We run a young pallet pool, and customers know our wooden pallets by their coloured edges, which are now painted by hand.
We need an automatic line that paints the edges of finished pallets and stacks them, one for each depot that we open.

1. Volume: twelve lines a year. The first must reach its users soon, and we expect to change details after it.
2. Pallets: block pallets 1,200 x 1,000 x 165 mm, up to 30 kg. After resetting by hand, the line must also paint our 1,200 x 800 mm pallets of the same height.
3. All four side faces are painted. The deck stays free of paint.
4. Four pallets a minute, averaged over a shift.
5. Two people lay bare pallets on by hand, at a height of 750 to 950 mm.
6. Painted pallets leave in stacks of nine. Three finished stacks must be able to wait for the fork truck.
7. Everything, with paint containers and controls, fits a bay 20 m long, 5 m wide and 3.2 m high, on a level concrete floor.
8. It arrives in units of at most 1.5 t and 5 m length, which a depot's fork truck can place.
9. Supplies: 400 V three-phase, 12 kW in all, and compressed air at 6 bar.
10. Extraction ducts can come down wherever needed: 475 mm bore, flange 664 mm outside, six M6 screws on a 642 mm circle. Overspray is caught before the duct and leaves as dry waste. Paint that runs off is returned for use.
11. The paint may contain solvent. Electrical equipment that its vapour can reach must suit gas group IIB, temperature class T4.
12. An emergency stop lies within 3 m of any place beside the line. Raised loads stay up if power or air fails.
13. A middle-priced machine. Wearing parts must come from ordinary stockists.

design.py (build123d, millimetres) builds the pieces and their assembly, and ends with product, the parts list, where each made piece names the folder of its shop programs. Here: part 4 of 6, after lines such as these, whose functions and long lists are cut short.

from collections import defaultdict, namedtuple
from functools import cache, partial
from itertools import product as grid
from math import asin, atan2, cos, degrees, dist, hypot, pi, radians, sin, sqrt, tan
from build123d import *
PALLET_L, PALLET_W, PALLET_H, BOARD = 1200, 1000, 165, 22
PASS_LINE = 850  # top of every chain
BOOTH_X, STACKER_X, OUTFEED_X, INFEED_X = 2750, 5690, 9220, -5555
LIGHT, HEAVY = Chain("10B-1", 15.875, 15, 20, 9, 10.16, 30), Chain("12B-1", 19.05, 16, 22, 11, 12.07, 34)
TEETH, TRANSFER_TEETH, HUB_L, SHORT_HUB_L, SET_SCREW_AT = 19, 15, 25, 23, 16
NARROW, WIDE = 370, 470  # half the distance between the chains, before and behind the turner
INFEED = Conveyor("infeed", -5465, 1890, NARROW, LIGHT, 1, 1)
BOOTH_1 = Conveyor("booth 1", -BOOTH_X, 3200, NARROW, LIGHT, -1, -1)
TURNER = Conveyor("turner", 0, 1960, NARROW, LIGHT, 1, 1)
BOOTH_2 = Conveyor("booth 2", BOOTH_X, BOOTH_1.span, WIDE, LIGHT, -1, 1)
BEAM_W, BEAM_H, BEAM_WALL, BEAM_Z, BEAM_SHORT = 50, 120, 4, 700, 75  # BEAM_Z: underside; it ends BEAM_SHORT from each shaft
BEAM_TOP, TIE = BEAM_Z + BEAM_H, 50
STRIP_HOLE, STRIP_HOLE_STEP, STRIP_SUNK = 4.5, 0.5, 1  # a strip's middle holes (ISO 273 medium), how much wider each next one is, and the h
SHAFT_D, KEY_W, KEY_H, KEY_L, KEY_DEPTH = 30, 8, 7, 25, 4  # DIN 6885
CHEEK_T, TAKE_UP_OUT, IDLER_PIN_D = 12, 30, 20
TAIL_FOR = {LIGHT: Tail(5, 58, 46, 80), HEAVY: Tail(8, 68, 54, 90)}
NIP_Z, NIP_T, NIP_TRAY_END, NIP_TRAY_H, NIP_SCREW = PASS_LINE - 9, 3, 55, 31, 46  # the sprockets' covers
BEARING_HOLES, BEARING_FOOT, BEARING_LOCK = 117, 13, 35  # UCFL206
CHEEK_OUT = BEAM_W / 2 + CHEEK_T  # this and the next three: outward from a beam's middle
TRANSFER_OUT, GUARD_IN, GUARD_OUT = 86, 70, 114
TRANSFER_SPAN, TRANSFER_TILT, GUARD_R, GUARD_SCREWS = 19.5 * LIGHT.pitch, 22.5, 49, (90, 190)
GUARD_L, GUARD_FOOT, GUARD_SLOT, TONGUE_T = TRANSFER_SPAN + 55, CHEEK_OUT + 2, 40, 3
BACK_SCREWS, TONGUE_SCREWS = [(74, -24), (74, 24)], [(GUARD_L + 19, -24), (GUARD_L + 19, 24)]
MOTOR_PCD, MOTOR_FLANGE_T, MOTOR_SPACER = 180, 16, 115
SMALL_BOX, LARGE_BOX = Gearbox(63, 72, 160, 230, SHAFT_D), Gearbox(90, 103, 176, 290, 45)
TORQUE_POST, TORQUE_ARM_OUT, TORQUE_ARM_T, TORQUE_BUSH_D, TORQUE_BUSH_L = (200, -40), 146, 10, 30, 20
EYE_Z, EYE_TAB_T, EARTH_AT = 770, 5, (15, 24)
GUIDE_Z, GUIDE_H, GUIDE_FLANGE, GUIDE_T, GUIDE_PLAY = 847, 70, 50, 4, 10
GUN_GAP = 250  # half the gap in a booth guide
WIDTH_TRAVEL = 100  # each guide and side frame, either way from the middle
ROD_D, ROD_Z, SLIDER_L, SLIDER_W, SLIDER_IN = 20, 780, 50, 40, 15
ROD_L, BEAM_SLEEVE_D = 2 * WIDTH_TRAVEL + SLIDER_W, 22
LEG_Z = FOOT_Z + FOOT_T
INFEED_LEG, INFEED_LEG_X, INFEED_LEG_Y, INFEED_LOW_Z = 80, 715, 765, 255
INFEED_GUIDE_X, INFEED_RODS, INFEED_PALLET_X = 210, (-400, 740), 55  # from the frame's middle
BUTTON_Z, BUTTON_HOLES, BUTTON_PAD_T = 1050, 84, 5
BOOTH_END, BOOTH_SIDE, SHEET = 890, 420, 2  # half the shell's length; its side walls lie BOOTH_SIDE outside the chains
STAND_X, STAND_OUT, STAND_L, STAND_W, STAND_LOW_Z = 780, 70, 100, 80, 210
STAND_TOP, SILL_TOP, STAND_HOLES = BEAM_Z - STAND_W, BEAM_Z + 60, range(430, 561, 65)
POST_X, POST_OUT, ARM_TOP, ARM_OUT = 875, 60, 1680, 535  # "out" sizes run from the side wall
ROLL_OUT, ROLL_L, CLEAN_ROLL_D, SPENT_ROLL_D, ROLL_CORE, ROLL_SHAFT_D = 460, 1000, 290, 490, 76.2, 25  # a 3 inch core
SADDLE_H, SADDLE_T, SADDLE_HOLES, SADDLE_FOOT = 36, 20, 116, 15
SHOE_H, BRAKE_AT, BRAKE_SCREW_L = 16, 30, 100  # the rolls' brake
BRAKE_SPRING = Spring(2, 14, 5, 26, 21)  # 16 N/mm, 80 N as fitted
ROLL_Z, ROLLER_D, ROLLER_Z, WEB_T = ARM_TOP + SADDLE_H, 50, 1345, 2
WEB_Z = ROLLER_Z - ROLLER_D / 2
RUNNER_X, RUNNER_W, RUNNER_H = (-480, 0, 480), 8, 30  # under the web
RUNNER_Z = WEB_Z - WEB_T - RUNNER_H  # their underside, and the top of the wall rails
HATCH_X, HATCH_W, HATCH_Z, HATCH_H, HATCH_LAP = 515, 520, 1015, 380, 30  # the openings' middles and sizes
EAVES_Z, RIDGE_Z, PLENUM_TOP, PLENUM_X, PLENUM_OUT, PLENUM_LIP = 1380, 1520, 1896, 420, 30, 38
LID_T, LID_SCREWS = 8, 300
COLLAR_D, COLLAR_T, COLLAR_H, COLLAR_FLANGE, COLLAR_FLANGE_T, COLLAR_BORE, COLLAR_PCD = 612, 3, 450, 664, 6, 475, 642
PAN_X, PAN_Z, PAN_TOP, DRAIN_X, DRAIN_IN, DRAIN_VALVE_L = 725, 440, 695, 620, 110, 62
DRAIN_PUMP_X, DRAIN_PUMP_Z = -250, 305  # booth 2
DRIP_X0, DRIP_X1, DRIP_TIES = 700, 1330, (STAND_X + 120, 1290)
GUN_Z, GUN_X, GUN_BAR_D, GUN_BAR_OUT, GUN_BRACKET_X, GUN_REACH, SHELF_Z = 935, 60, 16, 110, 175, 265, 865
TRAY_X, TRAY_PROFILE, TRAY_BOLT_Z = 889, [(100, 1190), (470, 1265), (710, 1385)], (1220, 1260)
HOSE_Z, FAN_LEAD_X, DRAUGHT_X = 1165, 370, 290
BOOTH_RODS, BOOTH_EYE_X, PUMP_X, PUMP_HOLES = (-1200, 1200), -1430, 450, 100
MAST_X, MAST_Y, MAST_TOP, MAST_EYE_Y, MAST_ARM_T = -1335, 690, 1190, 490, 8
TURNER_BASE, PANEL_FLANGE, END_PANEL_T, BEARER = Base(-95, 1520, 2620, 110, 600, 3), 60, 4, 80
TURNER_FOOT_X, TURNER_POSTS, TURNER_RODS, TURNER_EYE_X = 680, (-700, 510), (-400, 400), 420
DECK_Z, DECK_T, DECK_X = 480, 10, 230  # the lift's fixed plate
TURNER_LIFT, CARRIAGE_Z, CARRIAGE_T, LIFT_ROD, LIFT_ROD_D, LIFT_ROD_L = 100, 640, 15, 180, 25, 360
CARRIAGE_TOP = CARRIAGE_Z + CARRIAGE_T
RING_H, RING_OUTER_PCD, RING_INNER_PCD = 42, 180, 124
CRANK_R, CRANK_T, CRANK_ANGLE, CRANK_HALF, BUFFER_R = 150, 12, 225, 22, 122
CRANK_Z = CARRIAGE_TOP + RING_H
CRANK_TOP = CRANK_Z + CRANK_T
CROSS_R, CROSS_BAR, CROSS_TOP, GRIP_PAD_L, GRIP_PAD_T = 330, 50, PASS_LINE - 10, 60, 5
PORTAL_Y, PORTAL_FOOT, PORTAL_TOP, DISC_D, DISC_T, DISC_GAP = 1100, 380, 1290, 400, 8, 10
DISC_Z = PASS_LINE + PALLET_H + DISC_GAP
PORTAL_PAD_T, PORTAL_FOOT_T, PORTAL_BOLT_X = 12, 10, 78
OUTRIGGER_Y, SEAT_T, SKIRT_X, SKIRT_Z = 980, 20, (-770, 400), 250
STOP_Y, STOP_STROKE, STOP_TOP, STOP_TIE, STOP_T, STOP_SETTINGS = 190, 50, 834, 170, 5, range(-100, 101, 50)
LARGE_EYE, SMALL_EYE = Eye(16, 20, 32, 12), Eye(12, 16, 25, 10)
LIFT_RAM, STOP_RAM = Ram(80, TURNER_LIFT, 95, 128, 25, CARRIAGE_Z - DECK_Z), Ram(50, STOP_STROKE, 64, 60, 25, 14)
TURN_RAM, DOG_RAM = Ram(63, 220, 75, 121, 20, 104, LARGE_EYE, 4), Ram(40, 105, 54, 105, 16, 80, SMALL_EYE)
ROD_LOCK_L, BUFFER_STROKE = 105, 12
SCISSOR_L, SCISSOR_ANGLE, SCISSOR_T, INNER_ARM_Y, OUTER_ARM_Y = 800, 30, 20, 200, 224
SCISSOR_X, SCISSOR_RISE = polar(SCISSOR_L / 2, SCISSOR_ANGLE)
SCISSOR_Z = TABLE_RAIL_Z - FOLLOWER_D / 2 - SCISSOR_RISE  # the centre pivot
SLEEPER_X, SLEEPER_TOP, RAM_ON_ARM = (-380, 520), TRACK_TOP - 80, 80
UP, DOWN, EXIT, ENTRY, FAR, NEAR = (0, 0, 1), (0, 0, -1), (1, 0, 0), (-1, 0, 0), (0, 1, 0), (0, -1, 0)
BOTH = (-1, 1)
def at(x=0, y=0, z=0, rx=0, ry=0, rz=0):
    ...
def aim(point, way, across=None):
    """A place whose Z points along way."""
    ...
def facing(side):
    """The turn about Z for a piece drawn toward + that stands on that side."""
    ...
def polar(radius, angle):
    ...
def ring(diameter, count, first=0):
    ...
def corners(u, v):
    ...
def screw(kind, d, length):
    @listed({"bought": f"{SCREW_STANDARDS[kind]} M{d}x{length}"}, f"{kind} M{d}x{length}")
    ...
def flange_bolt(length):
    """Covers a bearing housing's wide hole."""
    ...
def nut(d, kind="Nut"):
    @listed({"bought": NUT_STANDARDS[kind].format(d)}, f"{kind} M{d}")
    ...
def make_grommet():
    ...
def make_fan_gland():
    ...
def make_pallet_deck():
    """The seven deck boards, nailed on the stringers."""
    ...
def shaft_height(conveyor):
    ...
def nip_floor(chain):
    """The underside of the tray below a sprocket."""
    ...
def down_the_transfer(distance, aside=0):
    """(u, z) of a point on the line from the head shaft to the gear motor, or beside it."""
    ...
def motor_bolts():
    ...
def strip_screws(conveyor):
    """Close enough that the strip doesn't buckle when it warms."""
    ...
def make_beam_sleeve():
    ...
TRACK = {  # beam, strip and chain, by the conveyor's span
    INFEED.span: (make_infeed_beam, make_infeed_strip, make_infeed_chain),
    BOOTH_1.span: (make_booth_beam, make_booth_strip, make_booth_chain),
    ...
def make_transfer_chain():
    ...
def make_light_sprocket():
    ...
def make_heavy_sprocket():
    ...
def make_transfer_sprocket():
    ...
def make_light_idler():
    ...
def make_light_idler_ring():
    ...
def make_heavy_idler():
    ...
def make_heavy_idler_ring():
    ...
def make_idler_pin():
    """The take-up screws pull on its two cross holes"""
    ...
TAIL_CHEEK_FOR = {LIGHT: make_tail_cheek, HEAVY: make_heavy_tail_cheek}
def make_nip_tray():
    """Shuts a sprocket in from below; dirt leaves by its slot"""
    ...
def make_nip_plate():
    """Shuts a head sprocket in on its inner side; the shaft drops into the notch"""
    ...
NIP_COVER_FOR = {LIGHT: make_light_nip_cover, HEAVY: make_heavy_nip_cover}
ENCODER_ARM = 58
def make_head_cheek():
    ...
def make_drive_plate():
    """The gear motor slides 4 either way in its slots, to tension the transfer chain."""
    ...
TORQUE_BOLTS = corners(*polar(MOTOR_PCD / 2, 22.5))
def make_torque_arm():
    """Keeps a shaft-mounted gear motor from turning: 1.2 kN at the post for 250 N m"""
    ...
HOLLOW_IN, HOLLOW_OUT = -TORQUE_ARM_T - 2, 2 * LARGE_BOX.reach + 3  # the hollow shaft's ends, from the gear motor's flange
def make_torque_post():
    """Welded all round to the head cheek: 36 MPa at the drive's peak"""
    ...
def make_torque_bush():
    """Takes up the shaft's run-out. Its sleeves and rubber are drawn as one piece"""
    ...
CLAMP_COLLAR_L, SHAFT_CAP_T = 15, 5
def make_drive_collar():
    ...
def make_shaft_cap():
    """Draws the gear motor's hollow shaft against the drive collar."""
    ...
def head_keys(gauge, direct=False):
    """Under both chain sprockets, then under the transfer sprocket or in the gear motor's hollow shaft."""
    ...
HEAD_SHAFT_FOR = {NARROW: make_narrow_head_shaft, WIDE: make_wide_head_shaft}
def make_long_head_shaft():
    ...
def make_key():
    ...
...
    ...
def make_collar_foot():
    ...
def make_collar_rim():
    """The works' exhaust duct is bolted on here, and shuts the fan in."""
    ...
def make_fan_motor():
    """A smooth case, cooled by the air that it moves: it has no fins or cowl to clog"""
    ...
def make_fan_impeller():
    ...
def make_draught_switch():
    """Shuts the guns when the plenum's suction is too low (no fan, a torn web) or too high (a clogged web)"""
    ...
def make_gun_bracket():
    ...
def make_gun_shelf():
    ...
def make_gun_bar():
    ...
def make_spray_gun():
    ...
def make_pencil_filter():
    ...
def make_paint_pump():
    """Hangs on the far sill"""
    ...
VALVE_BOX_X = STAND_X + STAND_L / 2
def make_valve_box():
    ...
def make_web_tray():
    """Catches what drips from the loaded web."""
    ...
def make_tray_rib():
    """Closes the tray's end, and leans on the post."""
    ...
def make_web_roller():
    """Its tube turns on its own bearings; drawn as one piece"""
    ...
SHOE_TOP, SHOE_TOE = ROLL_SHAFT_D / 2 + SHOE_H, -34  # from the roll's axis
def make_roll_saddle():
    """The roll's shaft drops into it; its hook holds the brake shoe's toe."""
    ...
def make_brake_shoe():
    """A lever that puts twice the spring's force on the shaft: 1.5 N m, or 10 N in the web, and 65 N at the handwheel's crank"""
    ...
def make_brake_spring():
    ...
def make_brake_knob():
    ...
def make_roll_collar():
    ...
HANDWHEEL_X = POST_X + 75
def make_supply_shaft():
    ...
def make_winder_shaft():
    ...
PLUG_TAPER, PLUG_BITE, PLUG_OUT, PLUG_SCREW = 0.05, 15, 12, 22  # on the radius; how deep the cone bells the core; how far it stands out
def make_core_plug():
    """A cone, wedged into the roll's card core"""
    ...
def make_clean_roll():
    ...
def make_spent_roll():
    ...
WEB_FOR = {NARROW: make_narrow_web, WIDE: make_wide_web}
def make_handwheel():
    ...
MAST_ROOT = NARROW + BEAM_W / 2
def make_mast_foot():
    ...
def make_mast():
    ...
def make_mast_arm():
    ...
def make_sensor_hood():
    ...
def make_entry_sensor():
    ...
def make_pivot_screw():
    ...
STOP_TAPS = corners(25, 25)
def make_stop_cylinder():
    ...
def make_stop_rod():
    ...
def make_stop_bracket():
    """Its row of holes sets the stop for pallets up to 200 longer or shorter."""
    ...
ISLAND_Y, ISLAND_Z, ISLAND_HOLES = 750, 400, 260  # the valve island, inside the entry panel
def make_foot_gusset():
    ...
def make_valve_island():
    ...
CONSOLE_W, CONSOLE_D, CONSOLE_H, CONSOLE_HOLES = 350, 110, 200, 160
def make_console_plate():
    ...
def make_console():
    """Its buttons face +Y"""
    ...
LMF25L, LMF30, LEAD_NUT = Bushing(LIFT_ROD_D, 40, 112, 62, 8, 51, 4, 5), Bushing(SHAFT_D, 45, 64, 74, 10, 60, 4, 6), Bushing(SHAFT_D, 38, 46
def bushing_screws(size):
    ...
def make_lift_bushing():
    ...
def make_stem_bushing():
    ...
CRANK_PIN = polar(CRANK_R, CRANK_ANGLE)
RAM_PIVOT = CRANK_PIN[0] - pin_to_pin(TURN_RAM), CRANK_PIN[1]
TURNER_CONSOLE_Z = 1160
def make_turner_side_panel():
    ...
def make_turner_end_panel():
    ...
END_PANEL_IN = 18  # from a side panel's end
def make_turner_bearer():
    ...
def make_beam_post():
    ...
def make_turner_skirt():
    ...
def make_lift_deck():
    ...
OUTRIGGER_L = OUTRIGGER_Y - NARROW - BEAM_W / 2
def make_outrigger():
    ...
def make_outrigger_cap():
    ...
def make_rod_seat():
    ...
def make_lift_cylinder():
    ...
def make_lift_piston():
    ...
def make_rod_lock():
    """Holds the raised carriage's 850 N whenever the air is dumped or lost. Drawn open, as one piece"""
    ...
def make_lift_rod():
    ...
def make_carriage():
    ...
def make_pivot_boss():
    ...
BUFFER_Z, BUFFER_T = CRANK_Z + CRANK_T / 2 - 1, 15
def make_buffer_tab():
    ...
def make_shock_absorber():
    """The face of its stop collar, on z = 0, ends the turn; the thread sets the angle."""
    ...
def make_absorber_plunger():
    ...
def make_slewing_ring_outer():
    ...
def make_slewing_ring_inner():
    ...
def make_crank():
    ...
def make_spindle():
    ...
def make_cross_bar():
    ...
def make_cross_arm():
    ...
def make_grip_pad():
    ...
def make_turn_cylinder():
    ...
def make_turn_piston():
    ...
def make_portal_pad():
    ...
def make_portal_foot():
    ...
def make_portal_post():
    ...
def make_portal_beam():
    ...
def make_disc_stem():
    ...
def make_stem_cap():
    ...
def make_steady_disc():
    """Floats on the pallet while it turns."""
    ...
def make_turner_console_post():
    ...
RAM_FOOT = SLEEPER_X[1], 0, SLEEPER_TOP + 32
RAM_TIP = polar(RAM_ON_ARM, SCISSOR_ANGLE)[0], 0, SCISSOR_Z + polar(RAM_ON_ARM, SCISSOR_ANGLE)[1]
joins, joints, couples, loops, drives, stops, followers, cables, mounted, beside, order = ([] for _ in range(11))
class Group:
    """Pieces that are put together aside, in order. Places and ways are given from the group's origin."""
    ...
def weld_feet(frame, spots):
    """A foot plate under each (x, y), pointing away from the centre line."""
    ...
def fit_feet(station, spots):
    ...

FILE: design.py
def weld_track(frame, conveyor, eye_x, rods=()):
    c, x, z = conveyor, conveyor.x - frame.origin.position.X, shaft_height(conveyor)
    head, tail = x + c.head * c.span / 2, x - c.head * c.span / 2
    beams = {s: frame.weld(TRACK[c.span][0], at(x, s * c.gauge, BEAM_Z + BEAM_H / 2)) for s in BOTH}
    for s in BOTH:
        for u in rods:
            frame.weld(make_beam_sleeve, aim((u, s * c.gauge, ROD_Z), FAR), (0, -s, 0), 2 * BEAM_W)
        for end in BOTH:
            frame.weld(make_nip_tray, at(x + end * c.span / 2, s * c.gauge, nip_floor(c.chain), rz=facing(end)))
        frame.weld(make_nip_plate, at(head, s * (c.gauge - (BEAM_W + NIP_T) / 2), rz=facing(-c.head)))
        frame.weld(make_drive_plate if s == c.side and c.chain == LIGHT else make_head_cheek, at(head, s * (c.gauge + CHEEK_OUT - CHEEK_T / 2), z, rz=facing(-c.head)))
        for face in BOTH:
            frame.weld(TAIL_CHEEK_FOR[c.chain], aim((tail, s * c.gauge + face * BEAM_W / 2, z), (0, face, 0), (-c.head, 0, 0)))
    if c.chain == HEAVY:
        frame.weld(make_torque_post, aim(drive_point(frame, c, *TORQUE_POST, CHEEK_OUT), (0, c.side, 0)), (0, c.side, 0))
    frame.weld(make_eye_tab, at(eye_x, c.gauge - BEAM_W / 2, EYE_Z, rz=180))
    return beams


def fit_sprocket(group, make, point, hub, key, body=None, way=None):
    """A sprocket slides over its key, hub toward hub, and its set screw is tightened."""
    side = Vector(hub).cross(Vector(key))
    name = group.put(make, aim(point, hub, key), way or (0, 1 if point[1] > 0 else -1, 0), body=body)
    group.put(screw("Set screw", 8, 12), aim(Vector(point) + Vector(hub) * SET_SCREW_AT + side * (SHAFT_D / 2 + 12), side), side, 45, body)
    return name


def lock_insert(group, place, d, along, body):
    """The set screw of a bearing insert on a shaft of size d."""
    group.fasten(screw("Set screw", 6, 6), (place * Pos(0, d / 2 + 6, along)).position, place.y_axis.direction, body)


def fit_flange_bearing(group, point, way, across, body, wall=None):
    """Bolted into tapped holes, or through a wall with nuts."""
    group.unit([(make_flange_bearing, None), (make_flange_bearing_insert, body)], aim(point, way, across), way, 260)
    lock_insert(group, aim(point, way, across), SHAFT_D, BEARING_LOCK, body)
    for s in BOTH:
        hole = Vector(point) + Vector(across) * s * BEARING_HOLES / 2
        group.fasten(flange_bolt(35 if wall else 25), hole + Vector(way) * BEARING_FOOT, way)
        if wall:
            group.fasten(nut(12), hole - Vector(way) * wall, -Vector(way), then=[Vector(way) * -80, (45, 0, 0), (0, 0, -700)])


sockets = {}  # the last points of each lead from the cabinet


def drive_point(station, c, u, v, out):
    """From a conveyor's head shaft: u toward its middle, v up, and out from the beam on the drive's side."""
    return Vector(c.x - station.origin.position.X + c.head * (c.span / 2 - u), c.side * (c.gauge + out), shaft_height(c) + v)


def note_terminals(station, c, place, box, hand):
    terminals = place * Pos(hand * box.centres, box.reach + 58 + box.motor_d / 2, -box.reach - 94)
    sockets[f"{c.name} motor"] = [station.point((terminals * Pos(0, gap)).position) for gap in (50, 0)]


def fit_shaft_drive(station, c, axis):
    """The brake motor is clamped on the head shaft between collar and cap, and its torque arm is bushed on a post."""
    on_drive, outward, flange = partial(drive_point, station, c), Vector(0, c.side, 0), TORQUE_ARM_OUT + TORQUE_ARM_T
    drive, place, middle = station.aside("drive"), Pos(on_drive(0, 0, flange)) * Rot(Z=facing(c.side)), flange - TORQUE_ARM_T / 2
    motor = drive.unit([(make_brake_motor, None), (make_brake_motor_output, axis)], place)
    arm = drive.put(make_torque_arm, at(*on_drive(0, 0, middle), rz=facing(-c.head)), -outward)
    drive.put(make_torque_bush, aim(on_drive(*TORQUE_POST, middle), outward), -outward, press=arm)
    for hole in TORQUE_BOLTS:
        drive.fasten(screw("Bolt", 10, 25), on_drive(*hole, TORQUE_ARM_OUT), -outward)
    station.add(drive, [outward * 230, (c.head * 450, 0, 0)])
    station.put(make_shaft_cap, aim(on_drive(0, 0, flange + HOLLOW_OUT + SHAFT_CAP_T / 2), outward), outward, body=axis)
    station.fasten(screw("Bolt", 10, 25), on_drive(0, 0, flange + HOLLOW_OUT + SHAFT_CAP_T), outward, axis)
    station.fasten(screw("Bolt", 12, 40), on_drive(*TORQUE_POST, middle + TORQUE_BUSH_L / 2), outward)
    note_terminals(station, c, place, LARGE_BOX, 1)
    return motor


def fit_chain_drive(station, c, axis):
    """The gear motor lies under the head shaft, and drives it by a guarded chain. Booth 2's stands upright, outside the guard."""
    on_drive, outward, centre, upright = partial(drive_point, station, c), Vector(0, c.side, 0), down_the_transfer(TRANSFER_SPAN), c == BOOTH_2
    slope = (on_drive(*centre, 0) - on_drive(0, 0, 0)).normalized()

    def along_transfer(distance, out):
        return aim(on_drive(*down_the_transfer(distance), out), slope.cross(outward), slope)

    station.put(make_guard_back, along_transfer(0, 0), outward)
    for spot in BACK_SCREWS:
        station.fasten(screw("Cap screw", 5, 8), on_drive(*down_the_transfer(*spot), GUARD_FOOT), outward)
    upper = fit_sprocket(station, make_transfer_sprocket, tuple(on_drive(0, 0, TRANSFER_OUT)), outward, UP, axis)
    output, hub = station.joint(f"{c.name} gear motor", "hinge", on_drive(*centre, 0), FAR), on_drive(*centre, TRANSFER_OUT)
    if upright:
        drive, flange = station.aside("drive"), CHEEK_OUT + MOTOR_SPACER
        place = Pos(on_drive(*centre, flange)) * Rot(Y=180)
        motor = drive.unit([(make_upright_motor, None), (make_upright_motor_output, output)], place)
        lower = fit_sprocket(drive, make_transfer_sprocket, tuple(hub), outward, DOWN, output, -outward)
        for hole in motor_bolts():
            drive.fasten(screw("Set screw", 10, 30), on_drive(*hole, flange - 15), -outward)
            drive.put(make_motor_spacer, aim(on_drive(*hole, CHEEK_OUT), outward, slope), -outward)
        station.add(drive, outward, 200)
        for hole in motor_bolts():
            station.fasten(screw("Bolt", 10, 30), on_drive(*hole, BEAM_W / 2), -outward)
    else:
        place = Pos(on_drive(*centre, BEAM_W / 2)) * Rot(Z=facing(-c.side))
        motor = station.unit([(make_gear_motor, None), (make_gear_motor_output, output)], place, -outward, 120)
        for hole in motor_bolts():
            station.fasten(screw("Bolt", 10, 25), on_drive(*hole, CHEEK_OUT), outward)
        lower = fit_sprocket(station, make_transfer_sprocket, tuple(hub), outward, UP, output)
    note_terminals(station, c, place, SMALL_BOX, -1 if upright else 1)
    chain = station.put(make_transfer_chain, along_transfer(TRANSFER_SPAN / 2, TRANSFER_OUT), "threaded")
    couples.append({"follows": output, "drive": axis, "between": [lower, upper], "belt": chain})

    guard = station.aside("chain guard")
    guard.weld(make_pierced_guard_face if upright else make_guard_face, along_transfer(0, GUARD_OUT + 1))
    guard.weld(make_guard_band, along_transfer(0, 0), -outward)
    for distance in GUARD_SCREWS:
        station.put(make_guard_spacer, aim(on_drive(*down_the_transfer(distance), CHEEK_OUT), outward), outward)
    if upright:
        station.put(make_guard_tongue, along_transfer(0, 0), slope, 120)
        for spot in TONGUE_SCREWS:
            station.fasten(screw("Cap screw", 5, 16), on_drive(*down_the_transfer(*spot), BEAM_W / 2), -outward)
    else:
        guard.weld(make_guard_end, along_transfer(GUARD_L + 1, 0), -outward)
    station.add(guard, [outward * 33, -slope * (GUARD_L + 80)] if upright else outward)
    for distance in GUARD_SCREWS:
        station.fasten(screw("Bolt", 8, 90), on_drive(*down_the_transfer(distance), GUARD_OUT + 2), outward)
    return motor


def fit_conveyor(station, conveyor, eye_x, encoder=False):
    c, x, z, heavy = conveyor, conveyor.x - station.origin.position.X, shaft_height(conveyor), conveyor.chain == HEAVY
    head, tail, outward, inward = x + c.head * c.span / 2, x - c.head * c.span / 2, (0, c.side, 0), (0, -c.side, 0)
    (_, make_strip, make_chain), cheek = TRACK[c.span], TAIL_FOR[c.chain]
    axis = station.joint(f"{c.name} chains", "hinge", (head, 0, z), FAR)

    idlers = {}
    for s, word in zip(BOTH, ("near", "far")):
        y = s * c.gauge
        station.put(make_strip, at(x, y, BEAM_TOP))
        for dx in sorted(strip_screws(c), key=abs):
            station.fasten(screw("Countersunk screw", 4, 20), (x + dx, y, PASS_LINE - c.chain.height - STRIP_SUNK), UP)
        wheel = station.joint(f"{c.name} {word} idler", "hinge", (tail, y, z), FAR)
        parts = [(make_heavy_idler, wheel), (make_heavy_idler_ring, None)] if heavy else [(make_light_idler, wheel), (make_light_idler_ring, None)]
        idlers[s] = wheel, station.unit(parts, aim((tail, y, z), FAR))[0]
        station.put(make_idler_pin, aim((tail, y, z), FAR, EXIT), (0, s, 0))
        for face in BOTH:
            tab = Vector(tail - c.head * cheek.tab, y + face * (BEAM_W / 2 + TAKE_UP_OUT), z)
            station.put(nut(8), aim(tab + Vector(c.head * cheek.t, 0, 0), (c.head, 0, 0)), UP, 80)
            station.fasten(screw("Bolt", 8, cheek.bolt), tab, (-c.head, 0, 0))

    rotor = station.aside("head shaft", axis)
    shaft = rotor.put(make_long_head_shaft if heavy else HEAD_SHAFT_FOR[c.gauge], aim((head, 0, z), outward, UP))
    keys = [aim((head, c.side * along, z), outward, UP) for along in head_keys(c.gauge, heavy)]
    for place in keys[:2]:
        rotor.put(make_key, place)
    sprockets = {s: fit_sprocket(rotor, make_heavy_sprocket if heavy else make_light_sprocket, (head, s * c.gauge, z), (0, -s, 0), UP) for s in BOTH}
    station.add(rotor)
    for s in BOTH:
        fit_flange_bearing(station, (head, s * (c.gauge + CHEEK_OUT), z), (0, s, 0), EXIT, axis)
    chains = [station.put(make_chain, at(x, s * c.gauge, z), "threaded") for s in BOTH]
    for s, chain in zip(BOTH, chains):
        couples.append({"follows": idlers[s][0], "drive": axis, "between": [idlers[s][1], sprockets[s]], "belt": chain})
    for s, end in grid(BOTH, BOTH):
        station.put(NIP_COVER_FOR[c.chain], at(x + end * c.span / 2, s * c.gauge, rz=facing(end)), [(end * 26, 0, 0), (0, 0, 12), (end * 14, 0, 0), (0, 0, 160)])
        station.fasten(screw("Cap screw", 5, 8), (x + end * (c.span / 2 + NIP_SCREW), s * c.gauge, nip_floor(c.chain) - NIP_T), DOWN)

    if heavy:
        station.put(make_drive_collar, aim(drive_point(station, c, 0, 0, TORQUE_ARM_OUT + TORQUE_ARM_T + HOLLOW_IN), inward), outward, body=axis, clamp=shaft)
    for place in keys[2:]:
        station.put(make_key, place, body=axis)
    if heavy:  # 1400 rpm over 1:60 is 0.14 m/s
        drives.append({"joint": axis, "by": fit_shaft_drive(station, c, axis), "rated": 250, "peak": 400, "speed": 140, "brake": True})
    else:  # 1400 rpm over 1:25 is 0.28 m/s
        drives.append({"joint": axis, "by": fit_chain_drive(station, c, axis), "rated": 90, "peak": 150, "speed": 336})

    eye = eye_x, c.gauge - BEAM_W / 2 - 45
    station.put(make_photo_eye, at(*eye, EYE_Z))
    sockets[f"{c.name} eye"] = [station.point((*eye, EYE_Z - 40))]
    earth = Vector(eye_x - EARTH_AT[0], c.gauge - BEAM_W / 2 - EARTH_AT[1], EYE_Z - EYE_TAB_T / 2)
    station.fasten(screw("Cap screw", 5, 8), earth, DOWN)
    sockets[f"{c.name} earth"] = [station.point(earth - Vector(0, 0, 5))]
    if encoder:
        station.put(make_guard_spacer, aim((head, -c.side * (c.gauge + CHEEK_OUT), z - ENCODER_ARM), inward), inward)
        _, hub = station.unit([(make_encoder, None), (make_encoder_hub, axis)], aim((head, -c.side * (c.gauge + GUARD_OUT), z), inward, DOWN), inward)
        joins.append([hub, shaft, "clamp"])
        station.fasten(screw("Bolt", 8, 90), (head, -c.side * (c.gauge + GUARD_OUT + 2), z - ENCODER_ARM), inward)
        sockets[f"{c.name} encoder"] = [station.point((head + 40 + gap, -c.side * (c.gauge + GUARD_OUT - 14), z)) for gap in (50, 0)]


def fit_guides(station, make_guide, x, rods, pallet, seats, seat=BEAM_W, **more):
    """Both side guides, set for that pallet size. Their rods are bolted through the seats."""
    face, h = pallet / 2 + GUIDE_PLAY, GUIDE_Z - ROD_Z + SLIDER_DROP
    root, middle = face - SLIDER_IN - WIDTH_TRAVEL, face - SLIDER_IN + SLIDER_W / 2
    for s, word in zip(BOTH, ("near", "far")):
        name, outward = f"{station.name} {word} guide", (0, s, 0)
        rail = Group(name, station.origin, name)
        rail.weld(make_guide, at(x, s * face, GUIDE_Z, rz=facing(s)))
        if make_guide == make_booth_guide:
            rail.weld(make_guide_lead_in, at(x + GUN_GAP, s * (face + GUIDE_T), GUIDE_Z, rz=-15 * s) * Pos(0, -s * GUIDE_T / 2))
            rail.weld(make_guide_splint, at(x, s * (face + GUIDE_FLANGE - SPLINT / 2), GUIDE_Z - SPLINT / 2), DOWN)
        sliders = [rail.weld(make_guide_slider, at(u, s * middle, GUIDE_Z - h / 2, rz=facing(x - u)), DOWN) for u in rods]
        bars = [rail.put(make_guide_rod, aim((u, s * root, ROD_Z), outward, EXIT), outward, body="frame") for u in rods]
        pins = [rail.put(make_stop_pin, aim((u - STOP_PIN_L / 2, s * (root + ROD_L + STOP_PIN_D / 2), ROD_Z), EXIT), EXIT, 40, "frame", press=rod) for u, rod in zip(rods, bars)]
        clamps = []
        for u, way in zip(rods, (1, -1)):
            rail.fasten(nut(10), (u + way * SLIDER_L / 2, s * middle, ROD_Z), (way, 0, 0))
            clamps.append(rail.fasten(screw("Bolt", 10, 30), (u + way * (ROD_D / 2 + 30), s * middle, ROD_Z), (way, 0, 0)))
        station.add(rail, [(0, 0, 100), (400, 0, 0), (0, 0, 1000)])
        for u in rods:
            station.fasten(screw("Bolt", 12, seat + 20), (u, s * (root - seat), ROD_Z), (0, -s, 0))
        station.joint(name, "slide", (rods[0], s * middle, ROD_Z), outward, range=[-WIDTH_TRAVEL, WIDTH_TRAVEL], holds_by=[clamps[0], bars[0]], **more)
        stops.append({"joint": name, "at": WIDTH_TRAVEL, "between": [sliders[0], pins[0]]})
        stops.append({"joint": name, "at": -WIDTH_TRAVEL, "between": [sliders[0], seats[s]]})


def load_pallets(line, make, x, z, count, turn, body=None, way=UP, travel=None):
    """A stack of pallets. Returns the lowest."""
    layers = []
    for level in range(count):
        layers += line.unit([(make, body), (make_pallet_deck, body)], at(x, 0, z + level * PALLET_H, rz=turn), way, travel)
    joins.extend([upper, lower, "rests"] for lower, upper in zip(layers, layers[1:]))  # the pallets' nails are left out
    return layers[0]


def fit_button(group, name, pad, route):
    """A stop button on its welded pad; route: the last points of its lead before the gland."""
    way, place = pad.x_axis.direction, pad * Pos(BUTTON_PAD_T, 0)
    group.put(make_stop_button, place, way, 60)
    for s in BOTH:
        group.fasten(screw("Cap screw", 4, 8), (place * Pos(4, 0, s * BUTTON_HOLES / 2)).position, way)
    sockets[f"{name} button"] = [group.point(p) for p in (*route, *((place * Pos(25, 0, z)).position for z in (-90, -34)))]


def build_infeed(line):
    station = Group("infeed", at(INFEED_X))
    frame, legs = station.aside("frame"), corners(INFEED_LEG_X, INFEED_LEG_Y)
    for s in BOTH:
        y = s * INFEED_LEG_Y
        frame.weld(make_infeed_leg, at(-INFEED_LEG_X, y, (LEG_Z + BEAM_Z) / 2))
        for z in (INFEED_LOW_Z, BEAM_Z - 40):
            frame.weld(make_infeed_side_rail, at(0, y, z))
        frame.weld(make_infeed_leg, at(INFEED_LEG_X, y, (LEG_Z + BEAM_Z) / 2))
        if s < 0:
            for z, end in grid((INFEED_LOW_Z, BEAM_Z - 30), BOTH):
                frame.weld(make_infeed_cross_rail, at(end * INFEED_LEG_X, 0, z))
    for x, y in legs:
        frame.weld(make_infeed_leg_cap, at(x, y, BEAM_Z + 1.5))
    pads = {word: aim((INFEED_LEG_X, s * INFEED_LEG_Y, BEAM_Z + 3), ENTRY, UP) for s, word in zip(BOTH, ("near", "far"))}
    for pad in pads.values():
        frame.weld(make_button_pad, pad)
    weld_feet(frame, legs)
    beams = weld_track(frame, INFEED, INFEED_PALLET_X, INFEED_RODS)
    station.add(frame)
    fit_feet(station, legs)
    fit_conveyor(station, INFEED, INFEED_PALLET_X)
    fit_guides(station, make_infeed_guide, INFEED_GUIDE_X, INFEED_RODS, PALLET_W, beams)
    for word, pad in pads.items():
        fit_button(station, f"infeed {word}", pad, [pad.position + Vector(90, 0, -400)])
    line.add(station)


def booth_button(gauge):
    return at(SILL_L / 2, -gauge - BOOTH_SIDE - POST_OUT, BUTTON_Z)


def drain_pump_spot(gauge):
    return Vector(DRAIN_PUMP_X, 25 + DRAIN_PLATE_T - gauge - STAND_OUT, DRAIN_PUMP_Z)


def weld_stand(station, conveyor, spent):
    g, stand = conveyor.gauge, station.aside("stand")
    wall, leg_y, leg_z = g + BOOTH_SIDE, g + STAND_OUT, (LEG_Z + STAND_TOP) / 2
    for s in BOTH:
        stand.weld(make_stand_leg, at(-STAND_X, s * leg_y, leg_z))
        for z in (STAND_LOW_Z, PAN_Z - 40):
            stand.weld(make_stand_rail, at(0, s * leg_y, z))
        stand.weld(make_stand_leg, at(STAND_X, s * leg_y, leg_z))
        for end in BOTH:
            if s < 0:
                stand.weld(STAND_BRACE_FOR[g], at(end * STAND_X, 0, STAND_LOW_Z))
            else:
                stand.weld(STAND_HEAD_FOR[g], at(end * STAND_X, 0, BEAM_Z - STAND_W / 2, rz=facing(spent)))
    rails = [c for c in stand.copies if c.startswith(make_stand_rail.title)][1::2]
    weld_feet(stand, corners(STAND_X, leg_y))
    for s in BOTH:
        stand.weld(make_sill, at(0, s * (wall + STAND_L / 2), (BEAM_Z + SILL_TOP) / 2))
        for end in BOTH:
            stand.weld(make_sill_cap, at(end * (SILL_L / 2 + 1.5), s * (wall + STAND_L / 2)), (end, 0, 0))
            stand.weld(make_arm_cap, at(end * STAND_X, s * (wall + STAND_L + 1.5), BEAM_Z - STAND_W / 2), (0, s, 0))
            stand.weld(make_stand_gusset, at(end * (STAND_X + 30), s * (leg_y + STAND_W / 2), STAND_TOP, rz=facing(s)), (end, 0, 0))
            stand.weld(make_tray_post if s == spent else make_roll_post, at(end * POST_X, s * (wall + POST_OUT), POST_MID, rz=facing(s)))
            stand.weld(make_post_sleeve, aim((end * POST_X, s * (wall + POST_OUT), ROLLER_Z), EXIT), (end, 0, 0))
            stand.weld(make_roll_arm, at(end * POST_X, s * (wall + ARM_MID), ARM_TOP - STAND_W / 2, rz=facing(s)))
            stand.weld(make_arm_cap, at(end * POST_X, s * (wall + ARM_OUT + 1.5), ARM_TOP - STAND_W / 2), (0, s, 0))
            stand.weld(make_knee, at(end * (POST_X + 35), s * (wall + POST_OUT + STAND_W / 2), ARM_TOP - STAND_W, rz=facing(s)), (end, 0, 0))
    stand.weld(make_button_pad, booth_button(g), EXIT)
    beams = weld_track(stand, conveyor, BOOTH_EYE_X, BOOTH_RODS)
    for end, s in grid(BOTH, BOTH):
        stand.weld(make_apron, at(0, s * (wall - APRON_W / 2), rz=facing(end)))
    for end, x in grid(BOTH, DRIP_TIES):
        stand.weld(TRAY_TIE_FOR[g], at(end * x, 0, BEAM_Z + TIE / 2))
    if conveyor == BOOTH_1:
        for s in BOTH:
            stand.weld(make_mast_foot, at(MAST_X, s * (MAST_ROOT + MAST_Y - TIE / 2) / 2, BEAM_Z + 10 + TIE / 2))
            stand.weld(make_mast, at(MAST_X, s * MAST_Y, (BEAM_Z + MAST_TOP) / 2))
            stand.weld(make_mast_arm, at(MAST_X, s * MAST_Y, MAST_TOP + MAST_ARM_T / 2, rx=facing(s)))
            stand.weld(make_sensor_hood, at(MAST_X - 95, s * MAST_EYE_Y, MAST_TOP + MAST_ARM_T))
    else:
        stand.weld(make_drain_pump_plate, Pos(drain_pump_spot(g)) * Pos(0, -DRAIN_PLATE_T / 2), FAR, 100)
    station.add(stand)
    fit_feet(station, corners(STAND_X, leg_y))
    return beams, rails

def weld_shell(station, g):
    shell, wall = station.aside("shell"), g + BOOTH_SIDE
    shell.weld(make_side_wall, at(0, wall))
    for end in BOTH:
        shell.weld(END_WALL_FOR[g], at(end * (BOOTH_END - SHEET / 2)), (end, 0, 0))
    shell.weld(make_side_wall, at(0, -wall, rz=180), NEAR)
    for s in BOTH:
        shell.weld(make_drip_lip, at(0, s * wall, rz=facing(s)), DOWN)
        shell.weld(make_deck_mask, at(0, s * (g + 170), PASS_LINE + PALLET_H + 70, rz=facing(s)))
    rails = [shell.weld(make_wall_rail, at(0, s * (wall + 40), RUNNER_Z - 20), (0, s, 0)) for s in BOTH]
    runners = [shell.put(WEB_RUNNER_FOR[g], at(x, 0, RUNNER_Z + RUNNER_H / 2), NEAR, weld=rails) for x in RUNNER_X]
    for end in BOTH:
        shell.weld(WEB_LEDGE_FOR[g], at(0, 0, WEB_Z + SHEET, rz=facing(end)))
    shell.weld(WEB_GRID_FOR[g], at(0, 0, WEB_Z + 1.5 * SHEET + 2.5))
    for s in BOTH:
        shell.weld(make_gun_shelf, at(0, s * wall, SHELF_Z, rz=facing(s)), (0, s, 0))
        for end in BOTH:
            shell.weld(make_gun_bracket, at(end * GUN_BRACKET_X, s * wall, rz=facing(s)), (0, s, 0))
        shell.weld(HOOD_FOR[g], at(rz=facing(s)), (s, 0, 0))
        shell.weld(ROOF_END_FOR[g], at(rz=facing(s)), (s, 0, 0))
    for s in BOTH:
        shell.weld(make_roof_side, at(0, s * g, rz=90 * s), (0, s, 0))
    shell.weld(make_roof_cowl, at(), EXIT)
    for end, s in corners(1, 1):
        shell.put(make_grommet, aim((end * GUN_X, s * (wall - SHEET / 2), HOSE_Z), (0, s, 0)), (0, s, 0), 30)
    for s, x in grid(BOTH, WALL_BOLTS):
        station.rivet((x, s * (wall + STAND_L / 2), SILL_TOP), UP)
    station.add(shell)
    for s, x in grid(BOTH, WALL_BOLTS):
        station.fasten(screw("Bolt", 8, 20), (x, s * (wall + STAND_L / 2), SILL_TOP + SHEET), UP)
    for x, s in corners(HATCH_X, 1):
        for k in BOTH:
            station.rivet((x + k * HATCH_SCREW, s * wall, HATCH_Z), (0, s, 0))
        station.put(make_hatch, at(x, s * wall, HATCH_Z, rz=facing(s)), [(0, 2 * s, 1), (0, 0, 12), (0, 300 * s, 0)])
        for k in BOTH:
            station.fasten(make_wing_screw, (x + k * HATCH_SCREW, s * (wall + SHEET), HATCH_Z), (0, s, 0))
    return runners


def fit_exhaust(station, g):
    lid, z = station.aside("lid"), PLENUM_TOP + LID_T
    fan = station.joint(f"{station.name} fan", "hinge", (0, 0, z + 120), DOWN)  # clockwise from above: the air goes up the collar
    lid.put(PLENUM_LID_FOR[g], at(z=z - LID_T / 2))
    drives.append({"joint": fan, "by": lid.unit([(make_fan_motor, None), (make_fan_impeller, fan)], at(z=z)), "rated": 3.7, "peak": 8, "speed": 8400})
    for p in ring(FAN_PCD, 4):
        lid.fasten(screw("Bolt", 8, 20), (*p, PLENUM_TOP), DOWN)
    lid.fasten(make_fan_gland, (FAN_LEAD_X, g - 20, z), UP)
    lid.fasten(make_draught_switch, (DRAUGHT_X, g - 20, z), UP)
    station.add(lid)
    for p in lid_screws(g):
        station.fasten(screw("Cap screw", 6, 8), (*p, PLENUM_TOP - SHEET), DOWN)
    collar = station.aside("collar")
    collar.weld(make_collar_foot, at(z=z + COLLAR_FLANGE_T / 2))
    collar.weld(make_fan_casing, at(z=z + COLLAR_FLANGE_T))
    collar.weld(make_collar, at(z=z + COLLAR_FLANGE_T))
    collar.weld(make_collar_rim, at(z=z + COLLAR_H - COLLAR_FLANGE_T / 2))
    station.add(collar)
    for p in ring(COLLAR_PCD, 6):
        station.fasten(screw("Cap screw", 6, 12), (*p, z + COLLAR_FLANGE_T), UP)


def fit_guns(station, g, s):
    guns, y = station.aside(f"guns {'far' if s > 0 else 'near'}"), s * (g + BOOTH_SIDE + GUN_BAR_OUT)
    guns.put(make_gun_bar, aim((0, y, GUN_Z), EXIT))
    for end in BOTH:
        guns.put(make_spray_gun, at(end * GUN_X, y, GUN_Z, rz=facing(s)), (end, 0, 0))
        guns.fasten(screw("Set screw", 8, 12), (end * GUN_X, y, GUN_Z + GUN_BAR_D / 2 + 12), UP)
        guns.put(make_pencil_filter, at(end * GUN_X, y - s * 50, GUN_Z + 22))
    station.add(guns, (0, s, 0))
    for end in BOTH:
        station.fasten(screw("Bolt", 8, 20), (end * (GUN_BRACKET_X + 2.5), y, GUN_Z), (end, 0, 0))


def fit_handwheel(group, point, way, body):
    group.put(make_handwheel, aim(point, way, UP), way, 150, body)
    group.fasten(screw("Set screw", 8, 12), Vector(point) + Vector(way) * 10 + Vector(UP) * (ROLL_SHAFT_D / 2 + 12), UP, body)


def fit_roll(station, g, s, winder):
    """A roll on its shaft drops into two saddles. Brake, collars and handwheel are all at one end:
    with the knob out, the shaft lifts out, and the roll slides off its other end behind one plug."""
    y, braked = s * (g + BOOTH_SIDE + ROLL_OUT), -s * POST_X
    name = f"{station.name} {'winder' if winder else 'supply roll'}"
    station.rivet((braked, y + s * BRAKE_AT, ARM_TOP), UP)
    for x in (-POST_X, POST_X):
        for k in BOTH:
            station.rivet((x, y + k * SADDLE_HOLES / 2, ARM_TOP), UP)
        station.put(make_roll_saddle, at(x, y, ROLL_Z, rz=facing(s)))
        for k in BOTH:
            station.fasten(screw("Cap screw", 8, 30), (x, y + k * SADDLE_HOLES / 2, ARM_TOP + SADDLE_FOOT), UP)
    reel = Group(name, station.origin, name)
    roll = reel.put(make_spent_roll if winder else make_clean_roll, aim((0, y, ROLL_Z), EXIT))
    for end in BOTH:
        reel.put(make_core_plug, aim((end * ROLL_L / 2, y, ROLL_Z), (end, 0, 0), UP), (end, 0, 0), press=roll)
    shaft = reel.put(make_winder_shaft if winder else make_supply_shaft, aim((0, y, ROLL_Z), (-s, 0, 0)), EXIT)
    for end in BOTH:
        reel.fasten(screw("Set screw", 8, 12), (end * (ROLL_L / 2 + PLUG_SCREW), y, ROLL_Z + ROLL_SHAFT_D / 2 + 12), UP)
    for k in (s, -s):
        reel.put(make_roll_collar, aim((braked + k * (SADDLE_T / 2 + 0.3), y, ROLL_Z), (k, 0, 0), UP), (-s, 0, 0), clamp=shaft)
    station.add(reel)
    shoe = station.put(make_brake_shoe, at(braked, y, ROLL_Z, rz=facing(s)), (0, s, 0), 100)
    station.put(make_brake_spring, at(braked, y + s * BRAKE_AT, ROLL_Z + SHOE_TOP))
    station.fasten(make_brake_knob, (braked, y + s * BRAKE_AT, ROLL_Z + SHOE_TOP + BRAKE_SPRING.fitted), UP)
    if winder:
        fit_handwheel(station, (-s * HANDWHEEL_X, y, ROLL_Z), (-s, 0, 0), name)
    station.joint(name, "hinge", (0, y, ROLL_Z), (-s if winder else s, 0, 0), holds_by=[shoe, shaft])


def build_booth(line, conveyor, spent):
    """spent: the side on which the used fleece is wound up."""
    station, g = Group(conveyor.name, at(conveyor.x)), conveyor.gauge
    wall = g + BOOTH_SIDE
    beams, rails = weld_stand(station, conveyor, spent)
    fit_conveyor(station, conveyor, BOOTH_EYE_X, encoder=True)
    for end in BOTH:
        station.put(DRIP_TRAY_FOR[g], at(end * DRIP_MID, 0, BEAM_Z + TIE, rz=facing(end)))
        for x in DRIP_TIES:
            station.fasten(screw("Cap screw", 4, 8), (end * x, 0, BEAM_Z + TIE + SHEET), UP)
    fit_guides(station, make_booth_guide, 0, BOOTH_RODS, PALLET_W if g == NARROW else PALLET_L, beams, after={"bare pallet": 0, "turned pallet": 0})
    if conveyor == BOOTH_1:
        for s in BOTH:
            station.put(make_entry_sensor, at(MAST_X - 95, s * MAST_EYE_Y, MAST_TOP), DOWN, 60)
    pan = station.aside("pan")
    pan.put(DRAIN_PAN_FOR[g], at(z=PAN_Z))
    ends = [pan.weld(PAN_END_FOR[g], at(end * (PAN_X - SHEET / 2), 0, PAN_Z), (end, 0, 0)) for end in BOTH]
    joins.extend([end, rail, "rests"] for end, rail in grid(ends, rails))
    pan.weld(make_drain_valve, at(spent * DRAIN_X, DRAIN_IN - wall, PAN_Z), DOWN)
    if conveyor == BOOTH_2:
        pan.weld(make_drain_tail, at(spent * DRAIN_X, DRAIN_IN - wall, PAN_Z - DRAIN_VALVE_L), DOWN)
        station.put(make_drain_pump, Pos(drain_pump_spot(g)), [(0, 200, 0), (0, 0, ARM_TOP)])
        for k in BOTH:
            station.fasten(screw("Bolt", 8, 16), drain_pump_spot(g) + Vector(k * DRAIN_PUMP_HOLES / 2, 6, 0), FAR)
    station.add(pan, NEAR)
    fit_button(station, station.name, booth_button(g), [(SILL_L / 2 + 30, y, BEAM_Z - 30) for y in (g + 100, -wall - POST_OUT)])
    runners = weld_shell(station, g)
    fit_exhaust(station, g)
    for s in BOTH:
        fit_guns(station, g, s)
        station.put(make_web_roller, aim((0, s * (wall + POST_OUT), ROLLER_Z), EXIT), (0, s, 0))
        for end in BOTH:
            station.fasten(screw("Bolt", 10, 120), (end * SILL_L / 2, s * (wall + POST_OUT), ROLLER_Z), (end, 0, 0))
        fit_roll(station, g, s, s == spent)
    catcher = station.aside("web tray")
    catcher.weld(make_web_tray, at(0, spent * wall, rz=facing(spent)))
    for end in BOTH:
        catcher.weld(make_tray_rib, at(end * (TRAY_X + 1.5), spent * wall, rz=facing(spent)), (end, 0, 0))
        for z in TRAY_BOLT_Z:
            station.rivet((end * POST_X, spent * (wall + STAND_L), z), (0, spent, 0))
    station.add(catcher, (0, spent, 0))
    for end, z in grid(BOTH, TRAY_BOLT_Z):
        station.fasten(screw("Bolt", 8, 20), (end * POST_X, spent * (wall + STAND_L + SHEET), z), (0, spent, 0))
    station.put(WEB_FOR[g], at(rz=facing(spent)), "threaded", rests=runners)  # it is one length with both rolls, and moves on as they turn
    for k, (y, z) in zip(BOTH, VALVE_BOX_HOLES):
        station.rivet((PUMP_X + k * PUMP_HOLES / 2, wall + STAND_L, (BEAM_Z + SILL_TOP) / 2), FAR)
        station.rivet((-spent * VALVE_BOX_X, spent * y, z), (-spent, 0, 0))
    station.put(make_paint_pump, at(PUMP_X, wall + STAND_L, (BEAM_Z + SILL_TOP) / 2), FAR)
    for k in BOTH:
        station.fasten(screw("Bolt", 8, 25), (PUMP_X + k * PUMP_HOLES / 2, wall + STAND_L + 6, (BEAM_Z + SILL_TOP) / 2), FAR)
    station.put(make_valve_box, at(-spent * VALVE_BOX_X, rz=facing(spent)), DOWN)
    for y, z in VALVE_BOX_HOLES:
        station.fasten(screw("Bolt", 8, 20), (-spent * (VALVE_BOX_X + 4), spent * y, z), (-spent, 0, 0))
    line.add(station)


def weld_end_panel(frame, base, make, end, way):
    frame.weld(make, at(base.x + end * (base.length / 2 - END_PANEL_IN), 0, (base.z0 + base.z1) / 2, rz=facing(-end)), way)


def weld_side_panel(frame, base, make, s):
    frame.weld(make, at(base.x, s * base.width / 2, (base.z0 + base.z1) / 2, rz=facing(s)), (0, s, 0))


def console_spot(base):
    return base.x - base.length / 2 + 110, base.width / 2 + 30


def finish_base(station, frame, base, foot_x, make_post, console_z):
    """Foot brackets and the console's post complete the weldment; then come feet, console and valve island."""
    feet, spot = [(base.x + x, y) for x, y in corners(foot_x, base.width / 2 + 50)], console_spot(base)
    for (x, y), k in grid(feet, BOTH):
        s = 1 if y > 0 else -1
        frame.weld(make_foot_gusset, at(x + k * 48, s * base.width / 2, LEG_Z, rz=facing(s)), (0, s, 0))
    weld_feet(frame, feet)
    frame.weld(make_post, at(*spot, (ISLAND_Z + console_z - 5) / 2), FAR)
    frame.weld(make_console_plate, at(*spot, console_z - 2.5))
    station.add(frame)
    fit_feet(station, feet)
    station.put(make_console, at(*spot, console_z))
    wall = base.x - base.length / 2 + END_PANEL_IN + END_PANEL_T
    station.put(make_valve_island, at(wall, ISLAND_Y, ISLAND_Z), EXIT, 100)
    for s in BOTH:
        station.fasten(screw("Bolt", 8, 16), (spot[0] + s * CONSOLE_HOLES / 2, spot[1], console_z - 5), DOWN)
        station.fasten(screw("Cap screw", 4, 10), (wall + 6, ISLAND_Y + s * ISLAND_HOLES / 2, ISLAND_Z), EXIT, then=[(200, 0, 0), (0, 0, 1300)])
    sockets[f"{station.name} console"] = [station.point((spot[0] + aside, spot[1], z)) for aside, z in ((110, ISLAND_Z - 60), (0, ISLAND_Z - 60), (0, console_z))]
    sockets[f"{station.name} island"] = [station.point((wall + 45 + gap, ISLAND_Y + 102, ISLAND_Z - 40)) for gap in (60, 0)]


def stop_spots(half, spots):
    """The stop rods at (end, y) that meet a pallet of that half length; the entry stop rises 12 behind it."""
    return [(end, end * (half + STOP_RAM.rod / 2 + (1 if end > 0 else 12)), y) for end, y in spots]


def weld_stop_brackets(frame, gauge, spots):
    for end, x in sorted({spot[:2] for spot in spots}):
        frame.weld(TIE_FOR[gauge], at(x + end * STOP_TIE, 0, BEAM_Z + TIE / 2))
    for end, x, y in spots:
        frame.weld(make_stop_bracket, at(x, y, STOP_TOP, rz=facing(end)))


def fit_stops(station, spots):
    for end, x, y in spots:
        word = "entry" if end < 0 else "near" if y < 0 else "far"
        name = station.joint(f"{station.name} {word} stop", "slide", (x, y, STOP_TOP), UP, range=[0, STOP_STROKE])
        parts = station.unit([(make_stop_cylinder, None), (make_stop_rod, name)], at(x, y, STOP_TOP - STOP_T), [(0, 0, -20), (-190 * end, 0, 0), (0, 0, 1000)])
        drives.append({"joint": name, "by": parts, "rated": 1000, "peak": 1170, "speed": 200})  # bore 50 at 6 bar
        for u, v in STOP_TAPS:
            station.fasten(screw("Bolt", 8, 20), (x + u, y + v, STOP_TOP), UP)


def fit_bushing(group, make, size, point, way, length):
    place = aim(point, way, EXIT)
    name = group.put(make, place, way)
    for p in bushing_screws(size):
        group.fasten(screw("Cap screw", size.screw, length), (place * Pos(*p, size.t)).position, way)
    return name


def link_cylinder(group, name, parts, ram, foot, tip, pin, on, pushes, way, travel=None):
    """A cylinder between a pin at foot, on one body, and a pin at tip, on another. Returns its two copies."""
    along = (Vector(tip) - Vector(foot)).normalized()
    case = group.joint(f"{name} barrel", "hinge", foot, pin, on, range=[-20, 20])
    rod = group.joint(f"{name} rod", "slide", tip, along, case, range=[-ram.spare, ram.stroke - ram.spare])
    loops.append({"between": [rod, pushes], "at": group.point(tip), "axis": group.way(pin)})
    return group.unit(list(zip(parts, (case, rod))), aim(Vector(tip) - along * ram.out, along, Vector(pin).cross(along)), way, travel)

def build_turner(line):
    station, base = Group("turner"), TURNER_BASE
    frame, spots = station.aside("frame"), stop_spots(PALLET_L / 2, [(1, -STOP_Y), (1, STOP_Y)])
    weld_end_panel(frame, base, make_turner_end_panel, -1, ENTRY)
    for s, (y, top) in grid(BOTH, ((NARROW, DECK_Z), (PORTAL_Y, PORTAL_FOOT - PORTAL_FOOT_T - PORTAL_PAD_T))):
        frame.weld(make_turner_bearer, at(base.x, s * y, top - BEARER / 2), EXIT)
    weld_end_panel(frame, base, make_turner_end_panel, 1, EXIT)
    frame.weld(make_lift_deck, at(z=DECK_Z + DECK_T / 2))
    for s in BOTH:
        for x in TURNER_POSTS:
            frame.weld(make_beam_post, at(x, s * NARROW, (DECK_Z + BEAM_Z) / 2))
        frame.weld(make_turner_skirt, at(sum(SKIRT_X) / 2, s * (NARROW + BEARER / 2 + SHEET), (SKIRT_Z + BEAM_Z) / 2, rz=facing(s)), (0, s, 0), 200)
        frame.weld(make_portal_pad, at(0, s * PORTAL_Y, PORTAL_FOOT - PORTAL_FOOT_T - PORTAL_PAD_T / 2))
        weld_side_panel(frame, base, make_turner_side_panel, s)
    weld_track(frame, TURNER, TURNER_EYE_X)
    weld_stop_brackets(frame, NARROW, spots)
    seats, seat_y = {}, PALLET_L / 2 + GUIDE_PLAY - SLIDER_IN - WIDTH_TRAVEL - SEAT_T / 2
    for s, x in grid(BOTH, TURNER_RODS[::-1]):
        frame.weld(make_outrigger, at(x, s * (OUTRIGGER_Y - OUTRIGGER_L / 2), ROD_Z - 50), (0, s, 0))
        frame.weld(make_outrigger_cap, at(x, s * (OUTRIGGER_Y + 1.5), ROD_Z - 50), (0, s, 0))
        seats[s] = frame.weld(make_rod_seat, at(x, s * seat_y, ROD_Z))
    finish_base(station, frame, base, TURNER_FOOT_X, make_turner_console_post, TURNER_CONSOLE_Z)

    fit_stops(station, spots)
    loaded = {"turned pallet": 0, "steady disc.slide": TURNER_LIFT - DISC_GAP}
    lift = station.joint("turner lift", "slide", (0, 0, CARRIAGE_Z), UP, range=[0, TURNER_LIFT], after=loaded)
    parts = station.unit([(make_lift_cylinder, None), (make_lift_piston, lift)], at(z=DECK_Z), DOWN)
    drives.append({"joint": lift, "by": parts, "rated": 2700, "peak": 3000, "speed": 100, "brake": True})  # bore 80 at 6 bar; its brake is the rod lock
    station.put(make_rod_lock, at(z=DECK_Z + DECK_T))
    for p in corners(36, 36):
        station.fasten(screw("Cap screw", 10, ROD_LOCK_L + 25), (*p, DECK_Z + DECK_T + ROD_LOCK_L), UP)
    for p in corners(LIFT_ROD, LIFT_ROD):
        fit_bushing(station, make_lift_bushing, LMF25L, (*p, DECK_Z + DECK_T), UP, 16)

    carriage = station.aside("carriage", lift)
    turn = station.joint("turner rotation", "hinge", (0, 0, CRANK_Z), UP, lift, range=[0, 90], after={**loaded, lift: TURNER_LIFT})
    carriage.weld(make_carriage, at(z=CARRIAGE_Z + CARRIAGE_T / 2))
    carriage.weld(make_pivot_boss, at(*RAM_PIVOT, CARRIAGE_TOP))
    ends = [(at(z=BUFFER_Z, rz=CRANK_ANGLE + angle), s) for angle, s in ((0, -1), (90, 1))]
    for place, s in ends:
        carriage.weld(make_buffer_tab, place * Pos(BUFFER_R, s * (CRANK_HALF + 50)))
    buffers = []
    for (place, s), word, out in zip(ends, ("home", "turned"), (0, BUFFER_STROKE)):  # the crank holds one plunger in, the other stands out
        face, back = (place * Pos(BUFFER_R, s * CRANK_HALF)).position, place.y_axis.direction * s
        name = station.joint(f"{word} plunger", "slide", face, back, lift, range=[out - BUFFER_STROKE, out])
        parts = [carriage.copy(make_shock_absorber, aim(face, back)), carriage.copy(make_absorber_plunger, aim(face - back * out, back), name)]
        carriage.step(parts, parts, -back, 60)
        carriage.put(nut(14, "Thin nut"), aim(face + back * (50 + BUFFER_T / 2), back), back, 45)
        buffers.append((name, *parts))
    station.add(carriage, UP, 300)
    station.fasten(nut(20, "Thin nut"), (0, 0, CARRIAGE_TOP), UP, lift)
    for p in corners(LIFT_ROD, LIFT_ROD):
        station.put(make_lift_rod, at(*p, CARRIAGE_Z), DOWN, body=lift)
        station.fasten(screw("Bolt", 10, 35), (*p, CARRIAGE_TOP), UP, lift)
    station.unit([(make_slewing_ring_outer, lift), (make_slewing_ring_inner, turn)], at(z=CARRIAGE_TOP), UP, 300)
    for p in ring(RING_OUTER_PCD, 4):
        station.fasten(screw("Cap screw", 8, 45), (*p, CARRIAGE_TOP + 30), UP, lift)
    cross, z = station.aside("cross", turn), CROSS_TOP - CROSS_BAR / 2
    crank = cross.weld(make_crank, at(z=CRANK_Z, rz=CRANK_ANGLE))
    cross.weld(make_spindle, at(z=CRANK_TOP))
    through = cross.weld(make_cross_bar, at(z=z))
    for s in BOTH:
        arm = cross.weld(make_cross_arm, at(0, s * (CROSS_R + CROSS_BAR / 2) / 2, z))
        for angle, seat in ((0, through), (90, arm)):
            cross.put(make_grip_pad, Rot(Z=angle) * Pos(s * (CROSS_R - GRIP_PAD_L / 2), 0, CROSS_TOP + GRIP_PAD_T / 2), glue=seat)
    station.add(cross, UP, 300)
    for angle, (name, collar, plunger) in zip((0, 90), buffers):
        stops.append({"joint": turn, "at": angle, "between": [crank, collar]})
        followers.append({"joint": name, "between": [plunger, crank], "toward": -1})
    for p in ring(RING_INNER_PCD, 4, 45):
        station.fasten(screw("Cap screw", 8, 25), (*p, CRANK_TOP), UP, turn)
    z = CRANK_TOP + LARGE_EYE.width / 2
    parts = link_cylinder(station, "turn cylinder", (make_turn_cylinder, make_turn_piston), TURN_RAM, (*RAM_PIVOT, z), (*CRANK_PIN, z), UP, lift, turn, UP)
    drives.append({"joint": turn, "by": parts, "rated": 150, "peak": 178, "speed": 60})  # bore 63 at 6 bar, pulling on a lever of 106
    station.fasten(make_pivot_screw, (*RAM_PIVOT, CRANK_TOP), UP, lift)
    station.fasten(make_pivot_screw, (*CRANK_PIN, CRANK_TOP), UP, turn)

    fit_conveyor(station, TURNER, TURNER_EYE_X)
    fit_guides(station, make_turner_guide, 0, TURNER_RODS, PALLET_L, seats, SEAT_T)

    portal = station.aside("portal")
    portal.weld(make_portal_beam, at(z=PORTAL_TOP - BEARER / 2))
    for s in BOTH:
        portal.weld(make_portal_post, at(0, s * PORTAL_Y, (PORTAL_FOOT + PORTAL_TOP) / 2, rz=facing(s)), DOWN)
        portal.weld(make_portal_foot, at(0, s * PORTAL_Y, PORTAL_FOOT - PORTAL_FOOT_T / 2), DOWN)
        for end in BOTH:
            portal.weld(make_knee, at(end * 24, s * (PORTAL_Y - BEARER / 2), PORTAL_TOP - BEARER, rz=facing(-s)), (end, 0, 0))
    pad = at(BEARER / 2, -PORTAL_Y, BUTTON_Z)
    portal.weld(make_button_pad, pad, EXIT)
    station.add(portal)
    for x, y in corners(PORTAL_BOLT_X, PORTAL_Y):
        station.fasten(screw("Bolt", 10, 20), (x, y, PORTAL_FOOT), UP)
    fit_button(station, "turner", pad, [(BEARER / 2 + 30, y - PORTAL_Y, PORTAL_FOOT + 50) for y in (100, 0)])
    disc = station.joint("steady disc", "turn-slide", (0, 0, DISC_Z), UP, range={"slide": [0, PORTAL_TOP - LMF25L.length + LMF25L.t - DISC_Z - DISC_T]}, holds_by="load")
    fit_bushing(station, make_stem_bushing, LMF25L, (0, 0, PORTAL_TOP), UP, 16)
    weight = station.aside("disc", disc)
    weight.put(make_steady_disc, at(z=DISC_Z))
    weight.put(make_disc_stem, at(z=DISC_Z + DISC_T))
    weight.fasten(screw("Countersunk screw", 10, 25), (0, 0, DISC_Z), DOWN)
    station.add(weight, DOWN, 150)
    station.put(make_stem_cap, at(z=PORTAL_TOP + 10.5), body=disc)
    station.fasten(screw("Bolt", 10, 25), (0, 0, PORTAL_TOP + 13), UP, disc)
    line.add(station)


def arm_swing(lift):
    """How far the scissor arms rise, in degrees, for that lift of the table."""
    return degrees(asin((2 * SCISSOR_RISE + lift) / SCISSOR_L)) - SCISSOR_ANGLE


def ram_stroke(lift):
    u, v = polar(SCISSOR_L / 2 + RAM_ON_ARM, SCISSOR_ANGLE + arm_swing(lift))
    return round(dist(RAM_FOOT, (u - SCISSOR_X, 0, v + SCISSOR_Z - SCISSOR_RISE)) - dist(RAM_FOOT, RAM_TIP), 1)
